**Hand-over note: hand-wound roof vent hatch for caravans and motorhomes**

I visited a motorhome builder who wants a roof vent without a fan for washrooms and bedrooms. The user winds it open from inside. It should keep insects out and finish the ceiling side neatly. Daylight is not asked for.

**Fits into**
- Roof cut-out 390 to 400 mm square, roof 25 to 50 mm thick, one kit for all.
- The fitter supplies sealant and 4.2 mm roof screws.
- Clear space: 520 mm square on the roof, 480 mm square on the ceiling.
- Shut, at most 100 mm above the roof. At most 20 mm below the ceiling, because people hit their heads.
- At most 3.5 kg.

**Use**
- Opens at least 45 degrees in no more than 8 turns, with under 0.5 N m in still air.
- Stays wherever it is left, with 50 N of wind or snow spread over the lid.
- Some users go on turning at either end. It must survive 1.5 N m there.
- Shut with 1 N m, it keeps its seal under 50 N of suction on the road, and keeps rain out.
- At least 70 cm2 of ventilation stays open when the lid is shut. The builder counts on it for safety, so the user must not be able to close it.
- The insect screen comes out for cleaning without tools.
- Strong sun, rain, road vibration, -20 to 70 °C.

**Business**
- 40,000 a year, middle of the market. Cost matters, but a rattling or leaking hatch comes back to us.
- The maker is a plastics moulder with a small metal shop. He accepts simple side pins in a mould, but no folding cores. Assembly is by hand at a bench, with no adjusting or fitting.

# The design

## What the loads come to

The lid is hinged at one edge, with its middle 203 mm from the hinge. Two skins of 2.5 mm ASA weigh about 1.2 kg with their ribs, or 12 N.

- **Wind or snow:** 50 N at the middle gives 50 × 0.203 = 10.2 N m about the hinge.
- **Over-winding:** 1.5 N m at the knob, at both ends of travel. This sizes the gear.
- **Road suction:** 50 N upward on the shut lid.

Height is tight. On a 25 mm roof the limits leave 100 + 25 + 20 = 145 mm from lid top to knob.

## Lifting, holding and clamping with one knob

| Choice | Alternative | Why it loses |
|---|---|---|
| Worm and swinging arm | Upright jack screw 200 mm from the hinge | Needs 200 × sin 45° = 141 mm of stroke in 145 mm, before the nut and the lid's own depth |
| Worm, which locks itself | Bevel gears | Wind and lid weight put about 7.6 N m on the arm. Even at 20:1 that turns the knob back with 0.38 N m, so a brake is needed |
| Vents between two lid skins | Slots in the upstand | 70 cm2 round 1.4 m is a 5 mm slot facing the spray |
| Sliding drive and posts | Two depths of trim | A second large mould, and the wrong kit on some roofs |

The worm stands upright, directly above the knob. It drives a sector of a 20-tooth gear, cut on the arm itself. The arm swings 91 degrees, so the knob makes 91 × 20 / 360 = 5.1 turns. A 40:1 gear would need 10.

Module 1.5 on a 17.5 mm pitch diameter gives a lead angle of 4.9 degrees. With 25-degree flanks it holds if friction stays above tan 4.9° × cos 25° = 0.08. Greased steel normally does, but the margin is small.

## An arm that lies flat under the lid

The arm's follower is 156 mm from its pivot. It slides 79 mm along a straight track in the lid, because arm and lid turn about different axes. The arm is offset 19 mm, so when shut it passes 3 mm above the crossbar at the slot's end. A straight arm would need a slot about 40 mm longer in the crossbar, which is the part that carries it.

The arm's tip pushes up on a hood, and a headed stud pulls down on a rail beside it. Hood, rail and open stop are one moulding with the lid panel. The lid reaches 52 degrees at the stop.

Low friction loads the gear most. With 0.08 in the thread and none in the bearings, 1.5 N m gives 1.5 / (0.00875 × 0.175) = 980 N of worm thrust. That is 980 × 0.015 = 14.7 N m on the arm and about 97 N at the stud when shut. At the open stop the force points at the hinge, 87 mm from the arm's pivot, and reaches about 170 N.

- Strap, 14 × 3 mm: 97 × 139 / 98 = 138 MPa.
- Tooth, 3 mm wide, form factor about 0.4: 980 / (3 × 1.5 × 0.4) = 544 MPa.

The teeth therefore call for a quenched and tempered steel; 42CrMo4 then yields at about 900 MPa. The strap alone would not need it.

## Sealing without a catch

The flat border of the lid panel presses a lipped seal down 2 mm. Two feet then stand on the deck, and further winding springs crossbar and panel to clamp the lid. The crossbar's far wall is 32 mm deep for this reason.

With friction of 0.13 in the thread, and allowing for bearing friction, 1 N m leaves about 40 N at the stud, 251 mm from the hinge. The seal pushes up with about 16 N, so the feet lift at 40 × 251 / 203 + 12 - 16 = 45 N of suction. Arm and crossbar then spring a little, and the seal, pressed 2 mm, should follow the lid. How far they spring at 50 N has to be worked out, and how much clamping force is left once hot ASA has crept. If the seal parts, the crossbar must be stiffer or the front needs a catch.

## Air that cannot be shut off

Cabin air enters six slots in the lid panel, 83 cm2 at their narrow upper ends. It runs between the skins and leaves outside the seal, through a gap of about 6.6 mm between panel skirt and shell. I estimate 65 cm2 at the front and sides and 25 cm2 at the hinge side. At the front and sides, spray would have to climb 33 mm from the skirt's lower edge to the tops of the rims round the slots. At the hinge side the skirt is cut short, and the climb is only about 12 mm.

## One kit for every roof

The frame's collar is 388 mm square and can sit up to 6 mm off centre in a 400 mm hole. The 455 mm flange still laps the roof by 21 mm, and its inner bedding rib still lies on the roof.

Four posts hang from the frame into sockets of the trim. One M4 × 35 screw length serves, with 7.5 mm still in the insert on a 50 mm roof. The knob's extension slides on the spindle's flats, with 35 mm of overlap on a 25 mm roof and 10 mm on a 50 mm one. The knob sits in a cup and never stands below the trim's face.

## Pieces and how they are made

At 40,000 a year, moulds pay for every plastic piece.

| Pieces | Material | Process | What it asks of the shape |
|---|---|---|---|
| Outer frame, lid shell | ASA, for sun and rain | Injection moulding, side pins for hinge holes | Draft, cored crossbar, blind bosses |
| Lid panel, inner trim, screen frame | ASA | Injection moulding, no slides | Track and vents open along the draw; catches formed through windows |
| Gear case and cover, extension, knob | PA6-GF30, for stiffness and bearing load | Injection moulding | Case parted through the worm's axis; knob cored out |
| Thrust ring | Acetal | Injection moulding | Plain ring |
| Seal | EPDM | Pressed as an endless ring | Grooved foot, no joint |
| Lift arm | 42CrMo4, zinc-plated | Blanked, reamed, teeth milled, quenched and tempered | Holes wider than the 3 mm thickness |
| Worm spindle | 11SMnPb30, zinc-plated | Turned, flats milled, worm case-hardened | All diameters cut from one bar |
| Follower stud | C10C, zinc-plated | Cold-headed, riveted | Soft tail |
| Three pins | Stainless 304 | Headed, groove rolled | One size for hinges and pivot |
| Insect mesh | Polyester gauze | Die-cut | Edges hidden by the frame |

Bought: ten thread-forming screws, four M4 screws with brass inserts, and three E-clips.

## Bench order

1. Press the inserts into the frame and glue on the seal.
2. Rivet the stud into the arm.
3. Lay worm and arm in the gear case, add the cover, press in the pivot pin, then fit screws and clip.
4. Pass the arm up through the crossbar and screw the gear unit on.
5. Screw panel to shell. Enter the stud through the track's keyhole, line up the hinges, fit pins and clips.
6. Put ring, extension and knob into the trim and fit the axial screw.
7. Bond the mesh to its frame.
8. Screw the trim to the posts and snap in the screen. On a vehicle the roof lies between trim and frame.

## Check against the brief

| Target | Verdict |
|---|---|
| Cut-out 390–400 mm, roof 25–50 mm | Met: collar 388 mm, reach 25 to 50 mm |
| 520 mm on roof, 480 mm on ceiling | Met: 455 and 430 mm; the open lid swings back to about 241 mm from the middle, inside the 260 mm allowed |
| 100 mm above, 20 mm below | Met: 85 and 15 mm |
| 3.5 kg | Met by estimate, about 2.6 kg |
| 45 degrees in 8 turns | Met: 52 degrees, 5.1 turns |
| Under 0.5 N m | About 0.2 N m plus bearing friction, before the spring named below; to be tested |
| Stays put with 50 N | Holds only while thread friction stays above 0.08; to be tested with vibration. If it creeps, the worm needs a smaller lead angle |
| No rattle | Missed: a part-open lid has about 10 mm of free movement at its edge |
| 1.5 N m at both ends | Arm and teeth calculated, at most 544 of 900 MPa; mouldings to be tested, with 170 N on the open stop |
| 50 N of suction, rain | Not shown: feet calculated to lift at 45 N. Whether the seal follows has to be worked out, then tested; rain to be tested, with taller rims if spray gets in at the hinge side |
| 70 cm2 always open | Met: 83 cm2 |
| Screen out without tools | Met: sprung edges, finger pull |
| Insects kept out | Mesh covers the whole window; its aperture has still to be specified |
| Sun, -20 to 70 °C | To be tested |
| 40,000 a year, simple moulds, no adjusting | Met: side pins at most, fits set by the parts |
| Middle-market cost | Not costed |

**Trade-offs I accept**
- The user has to wind the lid shut firmly.
- The crossbar stays across the opening.

**What I do not accept**

There is no catch at the front, and enough suction will lift that edge. This stays open until the seal is shown to keep at 50 N.

Play in the gear and track leaves an estimated 10 mm of free movement at the edge of a part-open lid. The lid's weight takes it up, but gusts may rattle it, and a rattling hatch comes back. Before release a spring, not yet drawn, must press the lid toward shut. Its force, its place and its anchorage through 52 degrees of travel have to be worked out.

The knob's 0.2 N m lifts 12 N of lid, so 0.5 N m leaves the spring at most 12 × 0.3 / 0.2 = 18 N at the lid's middle, less what bearing friction takes. The lid's weight sits about 50 mm above the hinge when shut, so at 48 degrees it adds 12 × (203 × cos 48° - 50 × sin 48°) / 203 = 6 N. Gusts that lift with more than 24 N would still move the lid, so the play may have to shrink as well. Tests must then show that a part-open lid stays quiet in gusts with the knob still under 0.5 N m.

design.py (build123d, millimetres) builds the pieces and their assembly, and ends with product, the parts list, where each made piece names the folder of its shop programs. Its other words: bodies: what moves as one, the first standing still; joins: how the copies of a body hold; joints: a tree, each at 0 in the pose drawn; stops: copies that meet at the end of a range; loops: pins that close a linkage; couples: gears, screws, belts and cables; order: each copy with the way it comes from, and how far; show: about six seconds of the product at work; stands: false if it is held, hung or bolted down; mounted: what a wall, door or bench holds; set: formed after fitting; along: threaded on before the wire is fixed; carries: the load of its use; yearly: how many are made in a year; spec: the ratings, loads, sizes and flows of such a product; turn: leaves its place by turning. Part 1 of 2:

FILE: design.py
"""Wind-up roof hatch: a knob turns a worm, the worm swings an arm, the arm lifts a two-skin lid."""
from math import acos, asin, atan2, cos, degrees, hypot, pi, radians, sin, tan

from build123d import *


WALL, DRAFT, PLAY = 2.5, 1, 0.3
PILOT = {2.9: 2.3, 3.5: 2.7}  # cored holes for thread-forming screws
UP = (Align.CENTER, Align.CENTER, Align.MIN)

# Square rings are sized from the middle (_HALF); their sides are straight for _RUN each way.
# Outer frame
FRAME_WALL = 3
ROOF_Z, FLANGE_Z, DECK_Z = 40, 45, 87
FLANGE_HALF, FLANGE_R = 227.5, 30
DECK_HALF, CURB_RUN, CURB_LEAN, COVE_R = 175, 155, 13, 26
OPENING_HALF, OPENING_R = 154, 20
ROOF_HOLES, ROOF_HOLE_HALF, ROOF_CORNER = (-126, -42, 42, 126), 216, 210
ROOF_HOLE_D, ROOF_PAD_D, ROOF_PAD_H = 5, 12, 2  # for ST4.2 roof screws
BEDDING_RIBS = ((207, 2.5), (225, 27.5))  # half and corner radius: sealant lies between them, wherever the collar sits in the cut-out
COLLAR_HALF, COLLAR_RUN, COLLAR_Z = 194, 182, 30  # enters a 390 to 400 roof cut-out
BAR_HALF, BAR_Z, BAR_STEP_Z, BAR_SLOT_X = 10, 67, 77, -53
BAR_WALL, GIRDER_Z, BAR_RIBS = 3.6, 55, (-152, *range(-32, 150, 45))  # the far wall is a deep girder
BAR_WIDE, BAR_FLARE = 16.5, (-40, -72)  # far side, round the worm
GUSSET_X, GUSSET_Y = -60, -53
BAR_POCKET_X, BAR_POCKET_PITCH, BAR_HOLE_X = 38, 48, 108
PEGS, PEG_HALF, PEG_Z = (-126, -93, -60, 60, 93, 126), 162, 73
SEAL_HALF, SEAL_RUN, SEAL_H, SEAL_RIB_W, SEAL_RIB_H = 167, 136, 10.5, 1.4, 3.5
HINGE_X, HINGE_Y, HINGE_Z = -203, 152, 51
KNUCKLE_R, LUG_T, CHEEK_T = 4.5, 4, 3.4
PIN_D, PIN_HOLE_D, PIN_SPAN, PIN_END, PIN_HEAD = 4, 4.2, 12, 1.5, (6.5, 1.5)  # hinge and pivot pins
CLIP_GROOVE_D, CLIP_D, CLIP_T = 3.2, 7, 0.6  # E-clip DIN 6799
CLIP_Z = PIN_SPAN + PLAY

# Lid, drawn shut
LID_ANGLE = 48
LID_HALF, LID_RUN, LID_TOP_HALF = 207, 167, 185
RIM_Z, LID_Z, CROWN_X, CROWN_R, LID_EDGE_R = 55, 125, 110, 4000, 12
PANEL_Z, PANEL_HALF, PANEL_RUN = 95.5, 175, 166
SKIRT_HALF, SKIRT_Z, SKIRT_END, REAR_LIP = 187.5, 69, -164, 6  # the permanent ventilation leaves between skirt and shell
SPACERS, SPACER_HALF = (-155, -70, 0, 70, 155), 195.3
VENT_W, VENT_SIDE, VENT_END, VENT_RIM = 13.5, (84, 83), (92, 21, 80), 4
SEAT_HALF, SEAT_Z = 135, 101.5
SLOT_X, SLOT_Y = (-126, 73), (-4, 2)
KEYHOLE_X, KEYHOLE_W, NOTCH_X = 65, 13, -57
BAND_X, BAND_HALF, BAND_T, DIMPLE_X = (-152, 106), 16, 0.5, 90
HOOD_T, RAIL_T, TRACK_PLAY = 2.3, 3.2, 0.15  # the arm's tip pushes on the hood, its stud pulls on the rail
SPINE_HALF, SPINE_Y, RIB_T, WEBS = 170, 13, 1.7, (-120, -80, -42, -20, 5, 30, 52, 74)  # ribs carry the arm's force to feet and screws
FOOT_X = (155, 160)  # the shut lid lands on two feet, with the seal pressed down 2 mm

# Operator: the arm, and its greased single-start worm and sector
MODULE, TEETH, PRESSURE, ADDENDUM, DEDENDUM = 1.5, 20, 25, 1.25, 1.6  # stub teeth
GAPS, SECTOR_MIDDLE, FLANK_FOOT = 9, 45, 1  # the flanks end so far under the pitch circle, in a round root
WORM_PITCH_D, WORM_L, WORM_GAP = 17.5, 12, 1  # the gap at the thread's root leaves 0.14 of backlash
WORM_CHAMFER = 3.2, 2.2  # across and along: the thread runs out bluntly
WORM_D, WORM_ROOT_D, LEAD = WORM_PITCH_D + 2 * ADDENDUM, WORM_PITCH_D - 2 * DEDENDUM, pi * MODULE
PITCH_R, LEAD_ANGLE = MODULE * TEETH / 2, round(degrees(atan2(MODULE, WORM_PITCH_D)), 1)
THRUST_D, THRUST_Z, TIP_D, TIP_Z = 12, 7, 5, 11
SHAFT_D, SHAFT_Z, NOSE_Z, FLATS, FLATS_L = 8, -55, -19, 6, 35.5  # the extension slides 25 mm on the flats, for roofs of 25 to 50 mm
JOURNAL_PLAY, END_PLAY = 0.2, 0.1  # the worm runs in moulded halves, whose draft adds to its end play
PIVOT_FIT_D, PIVOT_EYE_D = 3.95, 4.1  # the pivot pin is tight in the case; the arm's eye is reamed
CENTRES = PITCH_R + WORM_PITCH_D / 2
WORM_X, PIVOT_Z = -80, 72
PIVOT_X = WORM_X - CENTRES
CASE_T, CASE_BOSS_H, EAR_Z, EAR_T, EARS = 4, 9.2, 71, 4, (-38.5, 56)
CASE_SCREWS, DOWELS, DOWEL_D = ((9, -20), (-24, -10), (40, 4)), ((-5, -20), (47, 4)), 3
CASE_HOLE_D, DOWEL_FLOAT = 3.4, 0.3  # the pivot pin sets cover to case; the dowels lie in slots that point at it
ARM_T, ARM_W, ARM_L, ARM_CRANK = 3, 14, 155, 19  # the crank keeps the arm off the crossbar until 3 degrees past shut
STUD_D, STUD_L, STUD_HEAD_D, STUD_HEAD_H, RIVET_D, RIVET_HEAD = 7, 4.5, 11, 2.2, 4, (6, 1.5)
ARM_OVER = 8
STEM_D, RING_D, RING_T = 12.5, 15, 2
SHANK_D, TENON_FLATS, TENON_Z, FIT = 10.5, 7, (5.3, 15), 0.1  # the extension's lower end, in the knob
KNOB_D, KNOB_Z, KNOB_HUB_D, GRIP_W, KNOB_SEAT_Z = 70, (0.3, 18.5), 15.5, 10, 3.3

# Ceiling side
TRIM_HALF, TRIM_R, TRIM_FACE_HALF, TRIM_EDGE_Z, CEILING_Z = 215, 5, 181, 12, 15
TRIM_RIBS, TRIM_RIB_PITCH, TRIM_RIB_T = 21, 17.5, 1.2
SLEEVE_HALF, SLEEVE_RUN, SLEEVE_Z = 168.5, 158, 60
LEDGE_HALF, LEDGE_Z, REBATE_HALF = 162.5, 4.3, 177
CUP_R, CUP_Z, CUP_TOP_Z, NECK_HALF, NECK_Z, POD_LEDGE = 41, 22, 27, 31, 20, 8
CUP_HOLE_D, LEDGE_HOLES = 12.2, ((-58, -166), (-58, 166))
POST_HALF, POST_D, POST_Z, SOCKET_Z = 180, 9.5, 6.5, 39  # the frame's posts slide in the trim's sockets
POST_FLOAT = 1  # sockets and screw holes are slots along the diagonals: they centre the trim however it shrinks
TRIM_SCREW_L, INSERT_D, INSERT_L = 35, 5, 8  # one M4 screw serves all roofs from 25 to 50 mm
MESH_T, SCREEN_T = 0.3, 2
SCREEN_Z = LEDGE_Z - MESH_T - SCREEN_T
CATCH_W, CATCH_OUT, SPRING_L, SPRING_T, SPRING_GAP = 8, 1, 40, 1.6, 1.2  # the screen's slotted edge springs over ramps in the trim
CATCH_SIDE, CATCH_NECK_X, PULL_X = 85, -130, -155  # a finger behind the lip at PULL_X pulls the screen down
GATE_X, RELIEF_W, RELIEF_DEEP = 125, 8, 0.8  # pockets in the trim's rebate clear the stubs of the screen's three gates
CATCHES = [Rot(Z=a) * Pos(-REBATE_HALF, s * CATCH_SIDE) for a in range(0, 360, 90) for s in (-1, 1)]
CATCHES += [Pos(CATCH_NECK_X, s * NECK_HALF) * Rot(Z=s * 90) for s in (-1, 1)]


def polar(r, angle):
    return r * cos(radians(angle)), r * sin(radians(angle))


def corners(half):
    return [(x, y) for x in (-half, half) for y in (-half, half)]


def on_sides(half, along):
    return [p for a in along for p in ((a, -half), (a, half), (-half, a), (half, a))]


# The linkage: height of the track, the lid's angle when fully open, and the open stop
HINGE = Pos(HINGE_X, 0, HINGE_Z)
LID_OPEN = HINGE * Rot(0, -LID_ANGLE, 0) * HINGE.inverse()
OPERATOR = Pos(PIVOT_X, 0, PIVOT_Z) * Rot(90, 0, 0)
STUD = (OPERATOR * Pos(-ARM_CRANK, ARM_L)).position
TRACK_Z = (LID_OPEN.inverse() * Pos(STUD)).position.Z
ARM_SHUT = degrees(asin((TRACK_Z - PIVOT_Z) / hypot(ARM_L, ARM_CRANK)) - atan2(ARM_L, -ARM_CRANK))
STUD_FULL = (OPERATOR * Rot(0, 0, ARM_OVER) * Pos(-ARM_CRANK, ARM_L)).position - HINGE.position
LID_FULL = degrees(atan2(STUD_FULL.Z, STUD_FULL.X) - asin((TRACK_Z - HINGE_Z) / STUD_FULL.length))
STOP_X = HINGE_X + STUD_FULL.rotate(Axis.Y, LID_FULL).X - STUD_D / 2
RAIL_Z, HOOD_Z = TRACK_Z - STUD_D / 2 - TRACK_PLAY, TRACK_Z + ARM_W / 2 + TRACK_PLAY
SECTOR_TILT = Rot(Z=SECTOR_MIDDLE) * Rot(X=-LEAD_ANGLE)  # the teeth lean with the worm's thread


def outline(*points):
    """A face through points (x, y), or (x, y, corner radius)."""
    with BuildSketch() as sketch:
        with BuildLine():
            Polyline([p[:2] for p in points], close=True)
        make_face()
        for x, y, r in (p for p in points if len(p) == 3):
            fillet(sketch.vertices().sort_by_distance((x, y, 0))[0], r)
    return sketch.face()


def square_ring(section, run, filled=False):
    """A section (distance from the middle, height) led round a square with round corners."""
    upright, box = Pos(0, run) * Rot(90, 0, 0) * section, section.bounding_box()
    with BuildPart() as quarter:
        extrude(upright, 2 * run, dir=(0, -1, 0))
        revolve(upright, Axis((run, run, 0), (0, 0, 1)), 90)
    with BuildPart() as ring:
        with PolarLocations(0, 4):
            add(quarter.part)
        if filled:
            with Locations((0, 0, box.min.Y)):
                Box(2 * run, 2 * run, box.size.Y, align=UP)
    return ring.part


def rib_section(middle, w, tip, root, draft=0.6):
    """A rib that is w thick at the height tip and thickens toward root."""
    half = w / 2 + abs(root - tip) * tan(radians(draft))
    return outline((middle - w / 2, tip), (middle + w / 2, tip), (middle + half, root), (middle - half, root))


def block(xs, ys, tip, root, draft=0.6):
    """A drafted block that spans xs and ys at the height tip and grows toward root."""
    grow = abs(root - tip) * tan(radians(draft))
    with BuildPart() as part:
        with BuildSketch():
            Rectangle(xs[1] - xs[0] + 2 * grow, ys[1] - ys[0] + 2 * grow)
        extrude(amount=abs(root - tip), taper=draft)
    return Pos(sum(xs) / 2, sum(ys) / 2, root) * Rot(X=0 if tip > root else 180) * part.part


def posts(places, d, tip, root, draft=0.6):
    """Drafted bosses or cored holes, d across at the height tip."""
    with BuildPart() as part:
        with Locations([Plane((x, y, tip), (1, 0, 0), (0, 0, root - tip)) for x, y in places]):
            Cone(d / 2, d / 2 + abs(root - tip) * tan(radians(draft)), abs(root - tip), align=UP)
    return part.part


def radial_slots(places, w, travel, tip, root, draft=0.6):
    """Drafted slots or oblong bosses, w across at the height tip, drawn out by travel toward and away from the z axis."""
    with BuildPart() as slot:
        with BuildSketch():
            SlotCenterToCenter(2 * travel, w + 2 * abs(root - tip) * tan(radians(draft)))
        extrude(amount=abs(root - tip), taper=draft)
    return [Plane((x, y, root), (x, y, 0), (0, 0, tip - root)) * slot.part for x, y in places]


def knuckle(y, t, root):
    """A hinge leaf, round about the pin, that reaches to the height root."""
    way = 1 if root > HINGE_Z else -1
    with BuildPart() as leaf:
        add(block((HINGE_X - KNUCKLE_R, HINGE_X + KNUCKLE_R), (y - t / 2, y + t / 2), HINGE_Z - way * KNUCKLE_R, root))
        fillet(leaf.edges().filter_by(Axis.Y).group_by(Axis.Z)[way < 0], KNUCKLE_R - 0.2)
    return leaf.part


def double_d(d, flats, play=0):
    """A round drive section with two flats."""
    with BuildSketch() as sketch:
        Circle((d - play) / 2)
        Rectangle(d + 1, flats - play, mode=Mode.INTERSECT)
    return sketch.face()


def curb(inset):
    """The curb with its cove as a solid, inset from the weather face."""
    lean, top, foot = tan(radians(CURB_LEAN)), DECK_Z - inset, FLANGE_Z - inset
    edge, toe = DECK_HALF - inset * (1 - lean), ROOF_CORNER - 2
    section = outline((CURB_RUN, top), (edge, top, 3.5 - inset), (edge + lean * (top - foot), foot, COVE_R + inset),
                      (toe, foot), (toe, COLLAR_Z), (CURB_RUN, COLLAR_Z))
    return square_ring(section, CURB_RUN, filled=True)


def make_outer_frame():
    deck_under, flange_under, end = DECK_Z - FRAME_WALL, FLANGE_Z - FRAME_WALL, DECK_HALF + 6
    bar = outline((end, -BAR_HALF), (end, BAR_HALF), (BAR_FLARE[0], BAR_HALF), (BAR_FLARE[1], BAR_WIDE),
                  (-end, BAR_WIDE), (-end, GUSSET_Y), (GUSSET_X, -BAR_HALF))
    ears = [(PIVOT_X + x, 0) for x in EARS]
    roof_holes = on_sides(ROOF_HOLE_HALF, ROOF_HOLES) + corners(ROOF_CORNER)
    with BuildPart() as hollow:
        with BuildSketch(Plane.XY.offset(GIRDER_Z)):
            add(bar)
            offset(amount=-BAR_WALL, kind=Kind.INTERSECTION)
        extrude(amount=DECK_Z - GIRDER_Z, taper=0.6)
        add([block((x - 1, x + 1), (GUSSET_Y, BAR_WIDE), BAR_Z + 1, DECK_Z) for x in BAR_RIBS], mode=Mode.SUBTRACT)
    with BuildPart() as channel:  # the crossbar's walls and cross ribs; the girder's ends rise over the trim's sleeve
        extrude(Pos(Z=deck_under) * -bar, deck_under - GIRDER_Z, taper=0.6)
        add(hollow.part, mode=Mode.SUBTRACT)
        Box(3 * end, -2 * GUSSET_Y, BAR_Z, align=(Align.CENTER, Align.MAX, Align.MIN), mode=Mode.SUBTRACT)
        add(block((GUSSET_X + 1, OPENING_HALF), (-2 * BAR_HALF, 0.4 - BAR_HALF), BAR_STEP_Z, GIRDER_Z), mode=Mode.SUBTRACT)  # step along the near wall
        for s in (-1, 1):
            add(block(sorted((s * SLEEVE_RUN, s * 2 * end)), (0, 2 * BAR_WIDE), SLEEVE_Z + 1, ROOF_Z, 70), mode=Mode.SUBTRACT)
    with BuildPart() as room:  # the hollow underside, less what hangs into it
        add(curb(FRAME_WALL))
        Box(3 * FLANGE_HALF, 3 * FLANGE_HALF, flange_under, align=UP)
        add(channel.part, mode=Mode.SUBTRACT)
        add(square_ring(rib_section(COLLAR_HALF - 1, 2, COLLAR_Z, SLEEVE_Z), COLLAR_RUN), mode=Mode.SUBTRACT)
        for half, r in BEDDING_RIBS:
            add(square_ring(rib_section(half, 2, ROOF_Z, FLANGE_Z, 10), half - r), mode=Mode.SUBTRACT)
        add(posts(roof_holes, 2 * ROOF_HOLE_D, ROOF_Z, FLANGE_Z, 10), mode=Mode.SUBTRACT)
        add(posts(on_sides(PEG_HALF, PEGS), 3.5, PEG_Z, DECK_Z, DRAFT), mode=Mode.SUBTRACT)
        add(posts(ears, 7.5, EAR_Z + EAR_T, DECK_Z), mode=Mode.SUBTRACT)
        add(posts(corners(POST_HALF), POST_D, POST_Z, SLEEVE_Z), mode=Mode.SUBTRACT)
    with BuildPart() as frame:
        with BuildSketch(Plane.XY.offset(POST_Z - 1)):
            RectangleRounded(2 * FLANGE_HALF, 2 * FLANGE_HALF, FLANGE_R)
        extrude(amount=FLANGE_Z - POST_Z + 1)
        fillet(frame.edges().group_by(Axis.Z)[-1], 1.5)
        add(curb(0))
        for y in (-HINGE_Y, HINGE_Y):  # webs tie the hinge lugs to the curb
            add(block((HINGE_X, -DECK_HALF), (y - FRAME_WALL / 2, y + FRAME_WALL / 2), HINGE_Z + 3, ROOF_Z))
        add(room.part, mode=Mode.SUBTRACT)
        with BuildSketch(Plane.XY.offset(DECK_Z)) as windows:
            RectangleRounded(2 * OPENING_HALF, 2 * OPENING_HALF, OPENING_R)
            add(bar, mode=Mode.SUBTRACT)
            for x, y, r in ((-1, BAR_WIDE, 24), (-1, GUSSET_Y, 3), (1, BAR_HALF, 2), (1, -BAR_HALF, 2)):
                fillet(windows.vertices().sort_by_distance((x * OPENING_HALF, y, 0))[0], r)
        extrude(amount=-FRAME_WALL, mode=Mode.SUBTRACT)
        add(square_ring(rib_section(SEAL_HALF, SEAL_RIB_W, DECK_Z + SEAL_RIB_H, DECK_Z), SEAL_RUN))
        add(posts(roof_holes, ROOF_PAD_D - 1, FLANGE_Z + ROOF_PAD_H, FLANGE_Z, 14))
        add(posts(roof_holes, ROOF_HOLE_D, ROOF_Z, FLANGE_Z + ROOF_PAD_H), mode=Mode.SUBTRACT)
        add(posts(ears, PILOT[3.5], deck_under + 1, EAR_Z + EAR_T), mode=Mode.SUBTRACT)
        add(posts(corners(POST_HALF), 4.3, FLANGE_Z, POST_Z + INSERT_L), mode=Mode.SUBTRACT)
        with Locations([(x, y, POST_Z) for x, y in corners(POST_HALF)]):
            Cylinder(INSERT_D / 2, INSERT_L, align=UP, mode=Mode.SUBTRACT)
        with BuildSketch(Plane.XY.offset(DECK_Z)):  # slot for the arm, window for its stud, spare hole
            with Locations((BAR_SLOT_X, 0)):
                Rectangle(BAR_SLOT_X - STUD.X, ARM_T + 2, align=(Align.MAX, Align.CENTER))
            with Locations((STUD.X, 2)):
                RectangleRounded(24, 13, 2)
            with Locations((BAR_HOLE_X, 0)):
                Circle(2.5)
        extrude(amount=-FRAME_WALL, mode=Mode.SUBTRACT)
        add(block((STUD.X - 6, STUD.X), (-9, -6), DECK_Z + 5, DECK_Z, 3))  # nub beside the arm
        with BuildSketch(Plane.XY.offset(DECK_Z)):  # shallow pockets in the crossbar
            with Locations((BAR_POCKET_X, 0)):
                Circle(5)
                with GridLocations(BAR_POCKET_PITCH, 0, 2, 1):
                    RectangleRounded(26, 9, 2)
        extrude(amount=-0.8, mode=Mode.SUBTRACT)
        for y in (-HINGE_Y, HINGE_Y):
            add(knuckle(y, LUG_T, FLANGE_Z - 1))
            with Locations((HINGE_X, y, HINGE_Z)):
                Cylinder(PIN_HOLE_D / 2, PIN_SPAN, rotation=(90, 0, 0), mode=Mode.SUBTRACT)
    return frame.part


def make_seal():
    with BuildSketch() as section:  # U-shaped foot and a long thin lip, which about 16 N press down all round
        with Locations((SEAL_HALF, DECK_Z)):
            add(outline((-4, 0), (4, 0), (4, 5, 1.5), (-2.6, 5, 0.5), (6, SEAL_H - 1), (6, SEAL_H), (5.4, SEAL_H), (-4, 6, 2)))
        add(rib_section(SEAL_HALF, SEAL_RIB_W, DECK_Z + SEAL_RIB_H, DECK_Z), mode=Mode.SUBTRACT)
        add(rib_section(SEAL_HALF, SEAL_RIB_W, DECK_Z + 1, DECK_Z, 30), mode=Mode.SUBTRACT)  # lead-in
    with BuildPart() as seal:
        add(square_ring(section.face(), SEAL_RUN))
    return seal.part


def dome(inset):
    """The lid as a solid, inset from the weather face: rim band, flare, skirt and crown."""
    rim, drop = LID_HALF - inset, inset / 2
    section = outline((LID_RUN, FLANGE_Z), (rim + 0.5, FLANGE_Z), (rim - 0.2, RIM_Z + 5 - drop),
                      (rim - 6.5, RIM_Z + 12 - drop, 20 + inset), (LID_TOP_HALF - inset, LID_Z + 2 - drop), (LID_RUN, LID_Z + 2 - drop))
    with BuildPart() as solid:
        add(square_ring(section, LID_RUN, filled=True))
        with Locations((CROWN_X, 0, LID_Z - CROWN_R)):
            Sphere(CROWN_R - inset, rotation=(90, 0, 0), mode=Mode.INTERSECT)
        fillet(solid.faces().filter_by(GeomType.SPHERE).edges(), LID_EDGE_R - inset)
    return solid.part


def hinge_notch(y, wider=0):
    """Room for the frame's lug in the lid's rim."""
    half = LUG_T / 2 + PLAY / 2 + wider
    return block((-LID_HALF - 1, HINGE_X), (y - half, y + half), RIM_Z + 4 + wider, RIM_Z - 1)


def make_lid_shell():
    cheek = (LUG_T + CHEEK_T) / 2 + 0.5
    with BuildPart() as bosses:  # blind, so the weather skin stays whole
        add(posts(corners(SEAT_HALF), 7, SEAT_Z + WALL, LID_Z))
        add(posts(corners(SEAT_HALF), PILOT[3.5] - PLAY, LID_Z, SEAT_Z + WALL), mode=Mode.SUBTRACT)
    with BuildPart() as room:  # the hollow, less what hangs into it
        add(dome(WALL))
        Box(3 * LID_HALF, 3 * LID_HALF, RIM_Z, align=UP)
        add(bosses.part, mode=Mode.SUBTRACT)
        for y in (-HINGE_Y, HINGE_Y):
            add([knuckle(y + side, CHEEK_T, PANEL_Z) for side in (-cheek, cheek)], mode=Mode.SUBTRACT)
    with BuildPart() as shell:
        add(dome(0))
        add(room.part, mode=Mode.SUBTRACT)
        for y in (-HINGE_Y, HINGE_Y):
            add(hinge_notch(y), mode=Mode.SUBTRACT)
            with Locations((HINGE_X, y, HINGE_Z)):
                Cylinder(PIN_HOLE_D / 2, PIN_SPAN + 2, rotation=(90, 0, 0), mode=Mode.SUBTRACT)
    return shell.part

def tray(out):
    """The room under the lid panel as a solid, grown by out."""
    section = outline((PANEL_RUN, SKIRT_Z), (SKIRT_HALF + 1.15 * out, SKIRT_Z),
                      (PANEL_HALF + 0.6 * out, PANEL_Z + out, 2 + out), (PANEL_RUN, PANEL_Z + out))
    return square_ring(section, PANEL_RUN, filled=True)

def vents():
    """Six slots: 84 cm2 of permanent ventilation."""
    (side_x, side_y), (end_x, end_y0, end_y1) = VENT_SIDE, VENT_END
    end_vent = [(end_x, end_y0), (end_x + VENT_W, end_y0), (end_x + VENT_W, end_y1 + VENT_W), (end_x, end_y1)]
    with BuildSketch() as slots:
        with PolarLocations(0, 2):
            add(outline((-side_x, side_y), (side_x, side_y), (side_x + VENT_W, side_y + VENT_W), (-side_x - VENT_W, side_y + VENT_W)))
            add(outline(*end_vent))
            add(outline(*[(x, -y) for x, y in reversed(end_vent)]))
        fillet(slots.vertices(), 1)
    return slots.sketch


def panel_openings():
    """What opens the lid panel from below, narrowing upward: the arm's slot, the stud's keyhole, a notch and the vents."""
    face = PANEL_Z - BAND_T
    with BuildPart() as openings:
        add(block(SLOT_X, SLOT_Y, HOOD_Z, face))
        add(dome(WALL + 1 + HOOD_T), mode=Mode.INTERSECT)
        add(block((KEYHOLE_X - KEYHOLE_W / 2, KEYHOLE_X + KEYHOLE_W / 2), (0, 9), TRACK_Z, face))
        add(block((NOTCH_X - 4, NOTCH_X + 4), (-8, 0), PANEL_Z + WALL + 1, face))
        extrude(Pos(Z=PANEL_Z) * vents(), WALL + VENT_RIM, taper=DRAFT)
    return openings.part


def track():
    """On the lid panel's back: the hood and rail for the arm, two spines, and ribs across to the four screws."""
    root, crest, rib = PANEL_Z + WALL, HOOD_Z + HOOD_T, lambda middle: (middle - RIB_T / 2, middle + RIB_T / 2)
    with BuildPart() as ribs:
        add([block(rib(x), (-SEAT_HALF, SEAT_HALF), crest, root) for x in (-SEAT_HALF, SEAT_HALF)])
        add(block((-LID_HALF, LID_HALF), (-SEAT_HALF / 2, SEAT_HALF / 2), crest, root, 76), mode=Mode.INTERSECT)
        add([block((-SPINE_HALF, SPINE_HALF), rib(y), crest, root) for y in (-SPINE_Y, SPINE_Y)])
        add(block((SLOT_X[0] - HOOD_T, SLOT_X[1] + HOOD_T), (SLOT_Y[0] - HOOD_T, SLOT_Y[1] + RAIL_T), crest, root))
        add([block(rib(x), (-SPINE_Y, 0), crest, root) for x in WEBS])
        add([block(rib(x), (0, SPINE_Y), TRACK_Z - STUD_HEAD_D / 2 - 0.5, root) for x in WEBS])
        add(dome(WALL + 1), mode=Mode.INTERSECT)
        add(block((STOP_X, KEYHOLE_X + KEYHOLE_W / 2 - 1), (SLOT_Y[1] - 0.2, 9), RAIL_Z, LID_Z), mode=Mode.SUBTRACT)  # the stud's way; its end is the open stop
    return ribs.part


def make_lid_panel():
    top = PANEL_Z + WALL
    with BuildPart() as panel:
        add(tray(WALL))
        with PolarLocations(0, 3, -90, 270):  # spacers keep the air gap to the shell
            add([block((PANEL_HALF + 8, SPACER_HALF), (a - 1, a + 1), SKIRT_Z + 5, SKIRT_Z, 3) for a in SPACERS])
        add(tray(0), mode=Mode.SUBTRACT)
        add(block((-LID_HALF, SKIRT_END), (-LID_HALF, LID_HALF), PANEL_Z - REAR_LIP, RIM_Z, 3), mode=Mode.SUBTRACT)
        with BuildSketch(Plane.XY.offset(top)):  # rims keep water out of the vents; it runs off over the skirt
            add(vents())
            offset(amount=1.6)
        extrude(amount=VENT_RIM, taper=DRAFT)
        add(block(BAND_X, (-BAND_HALF, BAND_HALF), PANEL_Z - BAND_T, PANEL_Z, 30))  # low band along the slot
        add(posts([(DIMPLE_X, 0)], 5, PANEL_Z + BAND_T, PANEL_Z - BAND_T, 30), mode=Mode.SUBTRACT)
        add(track())
        add(panel_openings(), mode=Mode.SUBTRACT)
        add([block(FOOT_X, (y - 1, y + 1), DECK_Z, PANEL_Z) for y in (-SPINE_Y, SPINE_Y)])
        add(posts(corners(SEAT_HALF), 15, SEAT_Z + WALL, top, 10))
        add(posts(corners(SEAT_HALF), 11, SEAT_Z, PANEL_Z, 10), mode=Mode.SUBTRACT)
        add(posts(corners(SEAT_HALF), 4, SEAT_Z + WALL, SEAT_Z), mode=Mode.SUBTRACT)
    return panel.part


def gap_flank():
    """Three points on the involute flank of a tooth gap that opens along x."""
    base_r = PITCH_R * cos(radians(PRESSURE))
    involute = lambda r: degrees(tan(acos(base_r / r)) - acos(base_r / r))
    return [polar(r, 90 / TEETH - involute(PITCH_R) + involute(r)) for r in (PITCH_R - FLANK_FOOT, PITCH_R, PITCH_R + MODULE)]


def arm_blank(eye_d):
    front, back = -ARM_CRANK + ARM_W / 2, -ARM_CRANK - ARM_W / 2
    with BuildSketch() as flat:
        Circle(PITCH_R + ADDENDUM)
        add(outline((0, 0), (front, 0), (front, ARM_L), (back, ARM_L), (back, 13, 20), (-13, -9)))
        fillet(flat.vertices().sort_by_distance((front, PITCH_R, 0))[0], ARM_T / 2)
        with Locations((-ARM_CRANK, ARM_L)):
            Circle(ARM_W / 2)
            Circle((RIVET_D + 0.1) / 2, mode=Mode.SUBTRACT)
        Circle(eye_d / 2, mode=Mode.SUBTRACT)
    return flat.face()


def make_lift_arm():
    foot, _, tip = flank = gap_flank()
    with BuildSketch() as gap:
        with BuildLine():
            ThreePointArc(flank)
            mirror(about=Plane.XZ)
            ThreePointArc(foot, (PITCH_R - DEDENDUM, 0), (foot[0], -foot[1]))
            Line(tip, (tip[0], -tip[1]))
        make_face()
    with BuildPart() as arm:
        extrude(arm_blank(PIVOT_EYE_D), ARM_T / 2, both=True)
        with BuildSketch(Plane(SECTOR_TILT)), PolarLocations(0, GAPS, -180 * (GAPS - 1) / TEETH, 360 * GAPS / TEETH):
            add(gap.sketch)
        extrude(amount=2 * ARM_T, both=True, mode=Mode.SUBTRACT)
    return arm.part


def make_follower_stud(riveted=True):
    head_d, head_h = RIVET_HEAD
    with BuildPart() as stud:
        Cylinder(STUD_D / 2, STUD_L, align=UP)
        with Locations((0, 0, STUD_L)):
            Cylinder(STUD_HEAD_D / 2, STUD_HEAD_H, align=UP)
        fillet(stud.edges().filter_by(GeomType.CIRCLE).group_by(SortBy.RADIUS)[-1], 0.5)
        with BuildSketch():
            Circle(RIVET_D / 2)
        extrude(amount=-ARM_T if riveted else -ARM_T - head_h * (head_d / RIVET_D) ** 2)
        if riveted:
            with Locations((0, 0, -ARM_T - head_h)):
                Cylinder(head_d / 2, head_h, align=UP)
    return stud.part


def make_worm_spindle():
    root, rim, half, start, (across, along) = WORM_ROOT_D / 2, WORM_D / 2, WORM_L / 2, -2.5 * LEAD, WORM_CHAMFER
    out = rim + 0.2
    wide = WORM_GAP / 2 + (out - root) * tan(radians(PRESSURE))
    with BuildPart() as groove:
        with BuildLine():
            turn = Helix(LEAD, LEAD, root)
        with BuildSketch(Plane.XZ):
            add(outline((root, -WORM_GAP / 2), (out, -wide), (out, wide), (root, WORM_GAP / 2)))
        sweep(path=turn, is_frenet=True)
    with BuildPart() as worm:
        with BuildSketch(Plane.XZ):
            add(outline((0, -half), (rim - across, -half), (rim, along - half), (rim, half - along), (rim - across, half), (0, half)))
        revolve()
        Cylinder(THRUST_D / 2, 2 * THRUST_Z - END_PLAY)
        Cylinder((TIP_D - JOURNAL_PLAY) / 2, TIP_Z, align=UP)
        with Locations((0, 0, SHAFT_Z)):
            Cylinder((SHAFT_D - JOURNAL_PLAY) / 2, -SHAFT_Z, align=UP)
            with GridLocations(0, FLATS - JOURNAL_PLAY + SHAFT_D, 1, 2):
                Box(SHAFT_D, SHAFT_D, FLATS_L, align=UP, mode=Mode.SUBTRACT)
        for k in range(5):
            add(Pos(Z=start + k * LEAD) * groove.part, mode=Mode.SUBTRACT)
    return worm.part


def half_barrel(r, y0, y1):
    """Half a cylinder about the worm's axis, with drafted ends."""
    with BuildPart() as barrel:
        with Locations((CENTRES, 0)):
            Cylinder(r, 60, rotation=(90, 0, 0))
        add(block((0, 2 * CENTRES), (y0, y1), r + 1, 0), mode=Mode.INTERSECT)
    return barrel.part


def case_room():
    """What one half of the gear case leaves free: for sector and arm, the worm, its journals and two screws."""
    with BuildPart() as room:
        with BuildSketch():
            Circle(PITCH_R + 2)
            add(outline((-29.5, 14), (-29.5, 2), (-11, -14), (15, 0), (15, 14)))
        extrude(amount=ARM_T / 2 + 0.15)
        add(half_barrel(WORM_D / 2 + PLAY, -THRUST_Z, THRUST_Z))
        add(half_barrel(TIP_D / 2, 0, TIP_Z + 3))
        add(half_barrel(SHAFT_D / 2, NOSE_Z - 1, 0))
        with Locations([(x, 1) for x in EARS]):
            Cylinder(1.9, EAR_T + 2, rotation=(90, 0, 0))
    return room.part


def case_half():
    ear, rear, front = EAR_Z - PIVOT_Z, EARS[0] + 6, EARS[1] - 4.5
    with BuildPart() as half:
        extrude(outline((rear, TIP_Z - 0.5), (rear, -8, 5), (-14, -24, 10), (14, -24, 4), (19, -14), (CENTRES, -8), (35, -7),
                        (front, ear + 0.5), (front, 9, 3), (CENTRES, TIP_Z - 0.5)), CASE_T, taper=DRAFT)
        add(half_barrel(WORM_D / 2 + 2.1, -THRUST_Z - 3, TIP_Z - 0.1))
        add(half_barrel(SHAFT_D / 2 + WALL, NOSE_Z, 0))
        for xs in ((EARS[0] - 5, rear + 1), (front - 1, EARS[1] + 5)):
            add(block(xs, (ear + 0.06, ear + EAR_T - 0.06), 5.5, 0))
        add(posts([(0, 0)], 10, PIN_SPAN / 2, CASE_T, 5))
        add(case_room(), mode=Mode.SUBTRACT)
        Cylinder(PIVOT_FIT_D / 2, 2 * PIN_SPAN, mode=Mode.SUBTRACT)
    return half.part


def make_gear_cover():
    with BuildPart() as cover:
        add(case_half())
        add(posts(CASE_SCREWS, CASE_HOLE_D, 0, CASE_T), mode=Mode.SUBTRACT)
        add(radial_slots(DOWELS, DOWEL_D, DOWEL_FLOAT, 0, CASE_T), mode=Mode.SUBTRACT)
    return cover.part


def make_gear_case():
    with BuildPart() as case:
        add(case_half())
        add(posts(CASE_SCREWS, 6, CASE_BOSS_H, CASE_T))
        add(posts(CASE_SCREWS, PILOT[2.9], 0, CASE_BOSS_H), mode=Mode.SUBTRACT)
        add(posts(DOWELS, DOWEL_D - 2 * FIT, -DOWEL_D, 0))
        mirror(about=Plane.XY, mode=Mode.REPLACE)
    return case.part


def shank(play=0):
    """The extension's lower end, which passes through the cup and drives the knob by two flats."""
    tip, shoulder = TENON_Z
    with BuildPart() as end:
        add(posts([(0, 0)], SHANK_D + play, tip, CUP_TOP_Z + RING_T))
        for s in (-1, 1):
            add(block((-SHANK_D, SHANK_D), sorted((s * (TENON_FLATS + play) / 2, s * SHANK_D)), shoulder - play, 0), mode=Mode.SUBTRACT)
    return end.part


def spindle_socket():
    floor = PIVOT_Z + SHAFT_Z - 0.5
    with BuildPart() as socket:
        extrude(Pos(Z=floor) * double_d(SHAFT_D, FLATS), FLATS_L + 1, taper=-0.5)
    return socket.part


def make_spindle_extension():
    with BuildPart() as stem:
        add(posts([(0, 0)], STEM_D, PIVOT_Z + NOSE_Z - 0.7, CUP_TOP_Z + RING_T))
        add(shank())
        add(spindle_socket(), mode=Mode.SUBTRACT)
        add(posts([(0, 0)], PILOT[3.5], PIVOT_Z + SHAFT_Z, TENON_Z[0]), mode=Mode.SUBTRACT)
    return stem.part


def make_thrust_ring():  # the extension and the knob hang on it, in the trim's cup
    with BuildPart() as ring:
        with BuildSketch():
            Circle(RING_D / 2)
            Circle(SHANK_D / 2 + 0.35, mode=Mode.SUBTRACT)
        extrude(amount=RING_T)
    return ring.part


def grip_hollows():
    """What cores the knob's grip out from the back, on both sides of the hub."""
    xs, half = (KNOB_HUB_D / 2 + 0.5, KNOB_D / 2 - 1 - WALL), GRIP_W / 2 - WALL
    return [Rot(Z=a) * block(xs, (-half, half), KNOB_Z[0] + WALL, KNOB_Z[1], DRAFT) for a in (0, 180)]


def make_knob():  # a disc that fills the cup, with a deep bar to grip
    (low, back), rim = KNOB_Z, KNOB_D / 2
    with BuildPart() as knob:
        add(block((1 - rim, rim - 1), (-GRIP_W / 2, GRIP_W / 2), low, back - WALL, DRAFT))
        fillet(knob.edges() - knob.edges().group_by(Axis.Z)[-1], 2)
        add(posts([(0, 0)], KNOB_D, back - WALL, back))
        for end in (low, CUP_TOP_Z - WALL - PLAY):
            add(posts([(0, 0)], KNOB_HUB_D, end, back - 1))
        add([shank(FIT), *grip_hollows()], mode=Mode.SUBTRACT)
        add(posts([(0, 0)], 7.2, KNOB_SEAT_Z, low), mode=Mode.SUBTRACT)
        add(posts([(0, 0)], 3.8, KNOB_SEAT_Z, TENON_Z[0]), mode=Mode.SUBTRACT)
    return knob.part


def bevel(inset):
    """The trim's sloping flange as a solid, inset from its face."""
    half, face = TRIM_HALF - inset, (-TRIM_FACE_HALF, TRIM_FACE_HALF)
    with BuildPart() as solid:
        with BuildSketch(Plane.XY.offset(TRIM_EDGE_Z + inset)):
            RectangleRounded(2 * half, 2 * half, TRIM_R - inset)
        extrude(amount=CEILING_Z, both=True)
        add(block(face, face, inset, CEILING_Z, degrees(atan2(TRIM_HALF - TRIM_FACE_HALF, TRIM_EDGE_Z))), mode=Mode.INTERSECT)
    return solid.part


def pod(inset):
    """The knob's cup and its neck as a solid, inset from their upper face."""
    r, half = CUP_R - inset, NECK_HALF - inset
    with BuildPart() as solid:
        with BuildSketch(Plane.XZ):
            with Locations((WORM_X, 0)):
                add(outline((0, LEDGE_Z), (r, LEDGE_Z), (r - 1.5, CUP_Z - inset, 3 - inset), (9, CUP_TOP_Z - inset), (0, CUP_TOP_Z - inset)))
        revolve(axis=Axis((WORM_X, 0, 0), (0, 0, 1)))
        neck = block((-SLEEVE_HALF - 1.5 + inset, WORM_X), (1 - half, half - 1), NECK_Z - inset, LEDGE_Z, 3)
        add(neck.fillet(3 - inset, neck.edges().filter_by(Axis.X).group_by(Axis.Z)[-1]))
    return solid.part


def screen_window():
    with BuildSketch() as window:
        RectangleRounded(2 * LEDGE_HALF, 2 * LEDGE_HALF, LEDGE_HALF - SLEEVE_RUN)
        with Locations((WORM_X, 0)):
            Circle(CUP_R + POD_LEDGE, mode=Mode.SUBTRACT)
            Rectangle(LEDGE_HALF, 2 * (NECK_HALF + POD_LEDGE), align=(Align.MAX, Align.CENTER), mode=Mode.SUBTRACT)
    return window.face()


def at_catches(*points):
    """A section (toward the screen, height) at each catch."""
    with BuildPart() as catch:
        extrude(Plane.XZ * outline(*points), CATCH_W / 2, both=True)
    return [place * catch.part for place in CATCHES]


def catch_windows():
    """The windows in the trim's ledge that leave a 45 degree ramp under the screen's edge."""
    ramp, top = SCREEN_Z + PLAY, LEDGE_Z + WALL
    return at_catches((0, ramp), (CATCH_OUT, ramp - CATCH_OUT), (1.6, ramp - CATCH_OUT), (1.7, top), (-0.1, top))


def make_inner_trim():
    ledge, rib = LEDGE_Z + WALL, block((0, 50), (-TRIM_RIB_T / 2, TRIM_RIB_T / 2), CEILING_Z - 0.5, 0)
    relief = block((-RELIEF_W / 2, RELIEF_W / 2), (-RELIEF_DEEP, RELIEF_DEEP), LEDGE_Z, 0, DRAFT)
    with BuildPart() as room:  # the back of the flange, less its ribs
        add(bevel(WALL))
        with PolarLocations(SLEEVE_HALF, 4), GridLocations(0, TRIM_RIB_PITCH, 1, TRIM_RIBS):
            add(rib, mode=Mode.SUBTRACT)
        with PolarLocations(hypot(POST_HALF, POST_HALF), 4, 45):
            add(rib, mode=Mode.SUBTRACT)
    with BuildPart() as trim:
        add(bevel(0))
        add(room.part, mode=Mode.SUBTRACT)
        with BuildSketch(Plane.XY.offset(1)):
            RectangleRounded(2 * (REBATE_HALF + WALL), 2 * (REBATE_HALF + WALL), REBATE_HALF + WALL - SLEEVE_RUN)
        extrude(amount=ledge - 1, taper=DRAFT)
        with BuildSketch():  # rebate for the screen
            RectangleRounded(2 * REBATE_HALF, 2 * REBATE_HALF, REBATE_HALF - SLEEVE_RUN)
        extrude(amount=LEDGE_Z, taper=DRAFT, mode=Mode.SUBTRACT)
        with Locations(Pos(-REBATE_HALF, 0) * Rot(Z=90), Pos(GATE_X, -REBATE_HALF), Pos(GATE_X, REBATE_HALF)):
            add(relief, mode=Mode.SUBTRACT)
        with BuildSketch(Plane.XY.offset(ledge)):
            RectangleRounded(2 * SLEEVE_HALF + 2, 2 * SLEEVE_HALF + 2, SLEEVE_HALF + 1 - SLEEVE_RUN)
        extrude(amount=CEILING_Z, mode=Mode.SUBTRACT)
        add(square_ring(rib_section(SLEEVE_HALF + 1.5, 1.6, SLEEVE_Z, ledge, DRAFT), SLEEVE_RUN))
        extrude(Pos(Z=LEDGE_Z) * screen_window(), WALL, mode=Mode.SUBTRACT)
        add(pod(0))
        add(pod(WALL), mode=Mode.SUBTRACT)
        add(posts([(WORM_X, 0)], CUP_HOLE_D, CUP_TOP_Z, CUP_Z), mode=Mode.SUBTRACT)
        add(radial_slots(corners(POST_HALF), POST_D + 4, POST_FLOAT, SOCKET_Z, WALL))
        add(radial_slots(corners(POST_HALF), POST_D + 0.5, POST_FLOAT, POST_Z, SOCKET_Z), mode=Mode.SUBTRACT)
        add(radial_slots(corners(POST_HALF), 9, POST_FLOAT, POST_Z - WALL, 0), mode=Mode.SUBTRACT)
        add(radial_slots(corners(POST_HALF), 4.5, POST_FLOAT, POST_Z, POST_Z - WALL), mode=Mode.SUBTRACT)
        add(posts(LEDGE_HOLES, 1.7, LEDGE_Z, ledge), mode=Mode.SUBTRACT)
        add(at_catches((-2.2, 0), (0, 0), (CATCH_OUT, CATCH_OUT), (CATCH_OUT, ledge), (-2.3, ledge)))
        add(catch_windows(), mode=Mode.SUBTRACT)
    return trim.part


def screen_outline(inset):
    """The screen's outline in its rebate; it leaves the cup and all but the outer end of the neck open to the hand."""
    half = REBATE_HALF - inset
    with BuildSketch() as sketch:
        RectangleRounded(2 * half, 2 * half, half - SLEEVE_RUN)
        with Locations((WORM_X, 0)):
            Circle(CUP_R - WALL + inset, mode=Mode.SUBTRACT)
            Rectangle(WORM_X - PULL_X + inset, 2 * (NECK_HALF + inset), align=(Align.MAX, Align.CENTER), mode=Mode.SUBTRACT)
        fillet(sketch.vertices().filter_by(lambda v: abs(abs(v.Y) - NECK_HALF - inset) < 0.01), 2)
    return sketch.face()


def make_screen_frame():
    with BuildPart() as frame:
        with BuildSketch(Plane.XY.offset(SCREEN_Z)):
            add(screen_outline(PLAY))
            with Locations([place * Pos(PLAY + SPRING_T + SPRING_GAP / 2) for place in CATCHES]):
                SlotOverall(SPRING_L, SPRING_GAP, rotation=90, mode=Mode.SUBTRACT)
        extrude(amount=SCREEN_T)
        with BuildSketch():  # a rib round the window
            add(screen_window())
            offset(amount=RIB_T)
        extrude(amount=SCREEN_Z)
        extrude(screen_window(), SCREEN_Z + SCREEN_T, taper=DRAFT, mode=Mode.SUBTRACT)
    return frame.part


def make_insect_mesh():
    with BuildPart() as mesh:
        extrude(screen_outline(2 * PLAY + SPRING_T + SPRING_GAP), MESH_T)
    return mesh.part


def make_screw(d, length, head_d, head_h, pointed=True):
    """A pan-head screw with a cross recess; the thread-forming ones are pointed."""
    tip = [(0.1 * d, -length), (d / 2, 0.8 * d - length)] if pointed else [(0.38 * d, -length), (d / 2, 0.12 * d - length)]
    with BuildPart() as screw:
        with BuildSketch(Plane.XZ):
            add(outline((0, -length), *tip, (d / 2, 0), (head_d / 2, 0), (head_d / 2, head_h, head_h / 2), (0, head_h)))
        revolve()
        with Locations((0, 0, head_h)), PolarLocations(0, 2, 0, 180):
            Box(d, d / 4, head_h, mode=Mode.SUBTRACT)
    return screw.part


def make_trim_insert():
    with BuildPart() as insert:
        with BuildSketch():
            Circle(INSERT_D / 2)
            Circle(4 / 2, mode=Mode.SUBTRACT)
        extrude(amount=-INSERT_L)
    return insert.part

def make_pin():
    with BuildPart() as pin:
        Cylinder(PIN_D / 2, CLIP_Z + CLIP_T + PIN_END, align=UP)
        with Locations((0, 0, -PIN_HEAD[1])):
            Cylinder(PIN_HEAD[0] / 2, PIN_HEAD[1], align=UP)
        ends = pin.edges().filter_by(GeomType.CIRCLE).sort_by(Axis.Z)
        chamfer([ends[0], ends[-1]], PLAY)
        with BuildSketch(Plane.XY.offset(CLIP_Z)):
            Circle(PIN_D)
            Circle(CLIP_GROOVE_D / 2, mode=Mode.SUBTRACT)
        extrude(amount=CLIP_T + 0.05, mode=Mode.SUBTRACT)
    return pin.part


def make_pin_clip():
    with BuildPart() as clip:
        with BuildSketch():
            Circle(CLIP_D / 2)
            Circle(CLIP_GROOVE_D / 2, mode=Mode.SUBTRACT)
            Rectangle(CLIP_D, 0.85 * CLIP_GROOVE_D, align=(Align.MIN, Align.CENTER), mode=Mode.SUBTRACT)
        extrude(amount=CLIP_T)
    return clip.part


if __name__ == "__main__":
    spindle = Pos(WORM_X, 0)
    pins = [place * Pos(Z=-PIN_SPAN / 2) for place in (
        *[HINGE * Pos(0, s * HINGE_Y) * Rot(Y=180 - LID_ANGLE) * Rot(X=s * 90) for s in (-1, 1)], OPERATOR * Rot(X=180))]
    screw_29, screw_35 = make_screw(2.9, 13, 5.5, 2.4), make_screw(3.5, 13, 6.6, 2.9)
    screw_m4 = make_screw(4, TRIM_SCREW_L, 8, 3.1, pointed=False)
    assembly = Compound(children=[
        Location() * make_outer_frame(),  # Outer frame-1
        Location() * make_seal(),  # Seal-1
        LID_OPEN * make_lid_shell(),  # Lid shell-1
        LID_OPEN * make_lid_panel(),  # Lid panel-1
        *[LID_OPEN * Pos(x, y, SEAT_Z) * Rot(X=180) * make_screw(3.5, 9.5, 6.6, 2.9) for x, y in corners(SEAT_HALF)],  # Panel screw
        *[place * make_pin() for place in pins],  # Pin
        *[place * Pos(Z=CLIP_Z) * make_pin_clip() for place in pins],  # Pin clip
        OPERATOR * make_lift_arm(),  # Lift arm-1
        OPERATOR * Pos(-ARM_CRANK, ARM_L, -ARM_T / 2) * Rot(X=180) * make_follower_stud(),  # Follower stud-1
        OPERATOR * make_gear_case(),  # Gear case-1
        OPERATOR * make_gear_cover(),  # Gear cover-1
        *[OPERATOR * Pos(x, y, CASE_T) * screw_29 for x, y in CASE_SCREWS],  # Case screw
        *[Pos(PIVOT_X + x, 0, EAR_Z) * Rot(X=180) * screw_35 for x in EARS],  # Operator screw
        spindle * Pos(Z=PIVOT_Z) * make_worm_spindle(),  # Worm spindle-1
        spindle * make_spindle_extension(),  # Spindle extension-1
        spindle * make_knob(),  # Knob-1
        spindle * Pos(Z=KNOB_SEAT_Z) * Rot(X=180) * screw_35,  # Spindle screw-1
        spindle * Pos(Z=CUP_TOP_Z) * make_thrust_ring(),  # Thrust ring-1
        Location() * make_inner_trim(),  # Inner trim-1
        *[Pos(x, y, POST_Z) * Rot(X=180) * make_trim_insert() for x, y in corners(POST_HALF)],  # Trim insert
        *[Pos(x, y, POST_Z - WALL) * Rot(X=180) * screw_m4 for x, y in corners(POST_HALF)],  # Trim screw
        Pos(Z=LEDGE_Z - MESH_T) * make_insect_mesh(),  # Insect mesh-1
        Location() * make_screen_frame(),  # Screen frame-1
    ])


def copies(name, count):
    return [f"{name}-{k + 1}" for k in range(count)]


WHITE, BLACK = "#efefec plastic", "#26262a plastic"
ABOVE, BELOW, NEAR, FAR, BEHIND = [0, 0, 1], [0, 0, -1], [0, -1, 0], [0, 1, 0], [-1, 0, 0]
STUD_X = (LID_OPEN.inverse() * Pos(STUD)).position.X
product = {
    "name": "Wind-up roof hatch 400 x 400",
    "yearly": 40000,
    "pieces": {
        "Outer frame": {"folder": "outer_frame", "material": "ASA", "finish": WHITE},
        "Seal": {"folder": "seal", "material": "rubber EPDM", "finish": "black rubber"},
        "Lid shell": {"folder": "lid_shell", "material": "ASA", "finish": WHITE},
        "Lid panel": {"folder": "lid_panel", "material": "ASA", "finish": WHITE},
        "Lift arm": {"folder": "lift_arm", "material": "alloy steel 42CrMo4", "finish": "zinc steel"},
        "Follower stud": {"folder": "follower_stud", "material": "cold-heading steel C10C", "finish": "zinc steel", "set": True},
        "Gear case": {"folder": "gear_case", "material": "PA6-GF30", "finish": WHITE},
        "Gear cover": {"folder": "gear_cover", "material": "PA6-GF30", "finish": WHITE},
        "Worm spindle": {"folder": "worm_spindle", "material": "free-cutting steel 11SMnPb30", "finish": "zinc steel"},
        "Spindle extension": {"folder": "spindle_extension", "material": "PA6-GF30", "finish": WHITE},
        "Knob": {"folder": "knob", "material": "PA6-GF30", "finish": BLACK},
        "Thrust ring": {"folder": "thrust_ring", "material": "acetal (POM)", "finish": BLACK},
        "Inner trim": {"folder": "inner_trim", "material": "ASA", "finish": WHITE},
        "Screen frame": {"folder": "screen_frame", "material": "ASA", "finish": WHITE},
        "Insect mesh": {"folder": "insect_mesh", "material": "fabric", "finish": "#9db2cb fabric"},
        "Pin": {"folder": "pin", "material": "stainless steel 304", "finish": "stainless steel"},
        "Pin clip": {"bought": "DIN6799 3.2", "finish": "stainless steel"},
        "Panel screw": {"bought": "TAPPING 3.5x9.5", "finish": "stainless steel"},
        "Case screw": {"bought": "TAPPING 2.9x13", "finish": "stainless steel"},
        "Operator screw": {"bought": "TAPPING 3.5x13", "finish": "stainless steel"},
        "Spindle screw": {"bought": "TAPPING 3.5x13", "finish": "stainless steel"},
        "Trim screw": {"bought": f"ISO7045 M4x{TRIM_SCREW_L}", "finish": "stainless steel"},
        "Trim insert": {"bought": f"INSERT M4x{INSERT_L}", "finish": "brass"},
    },
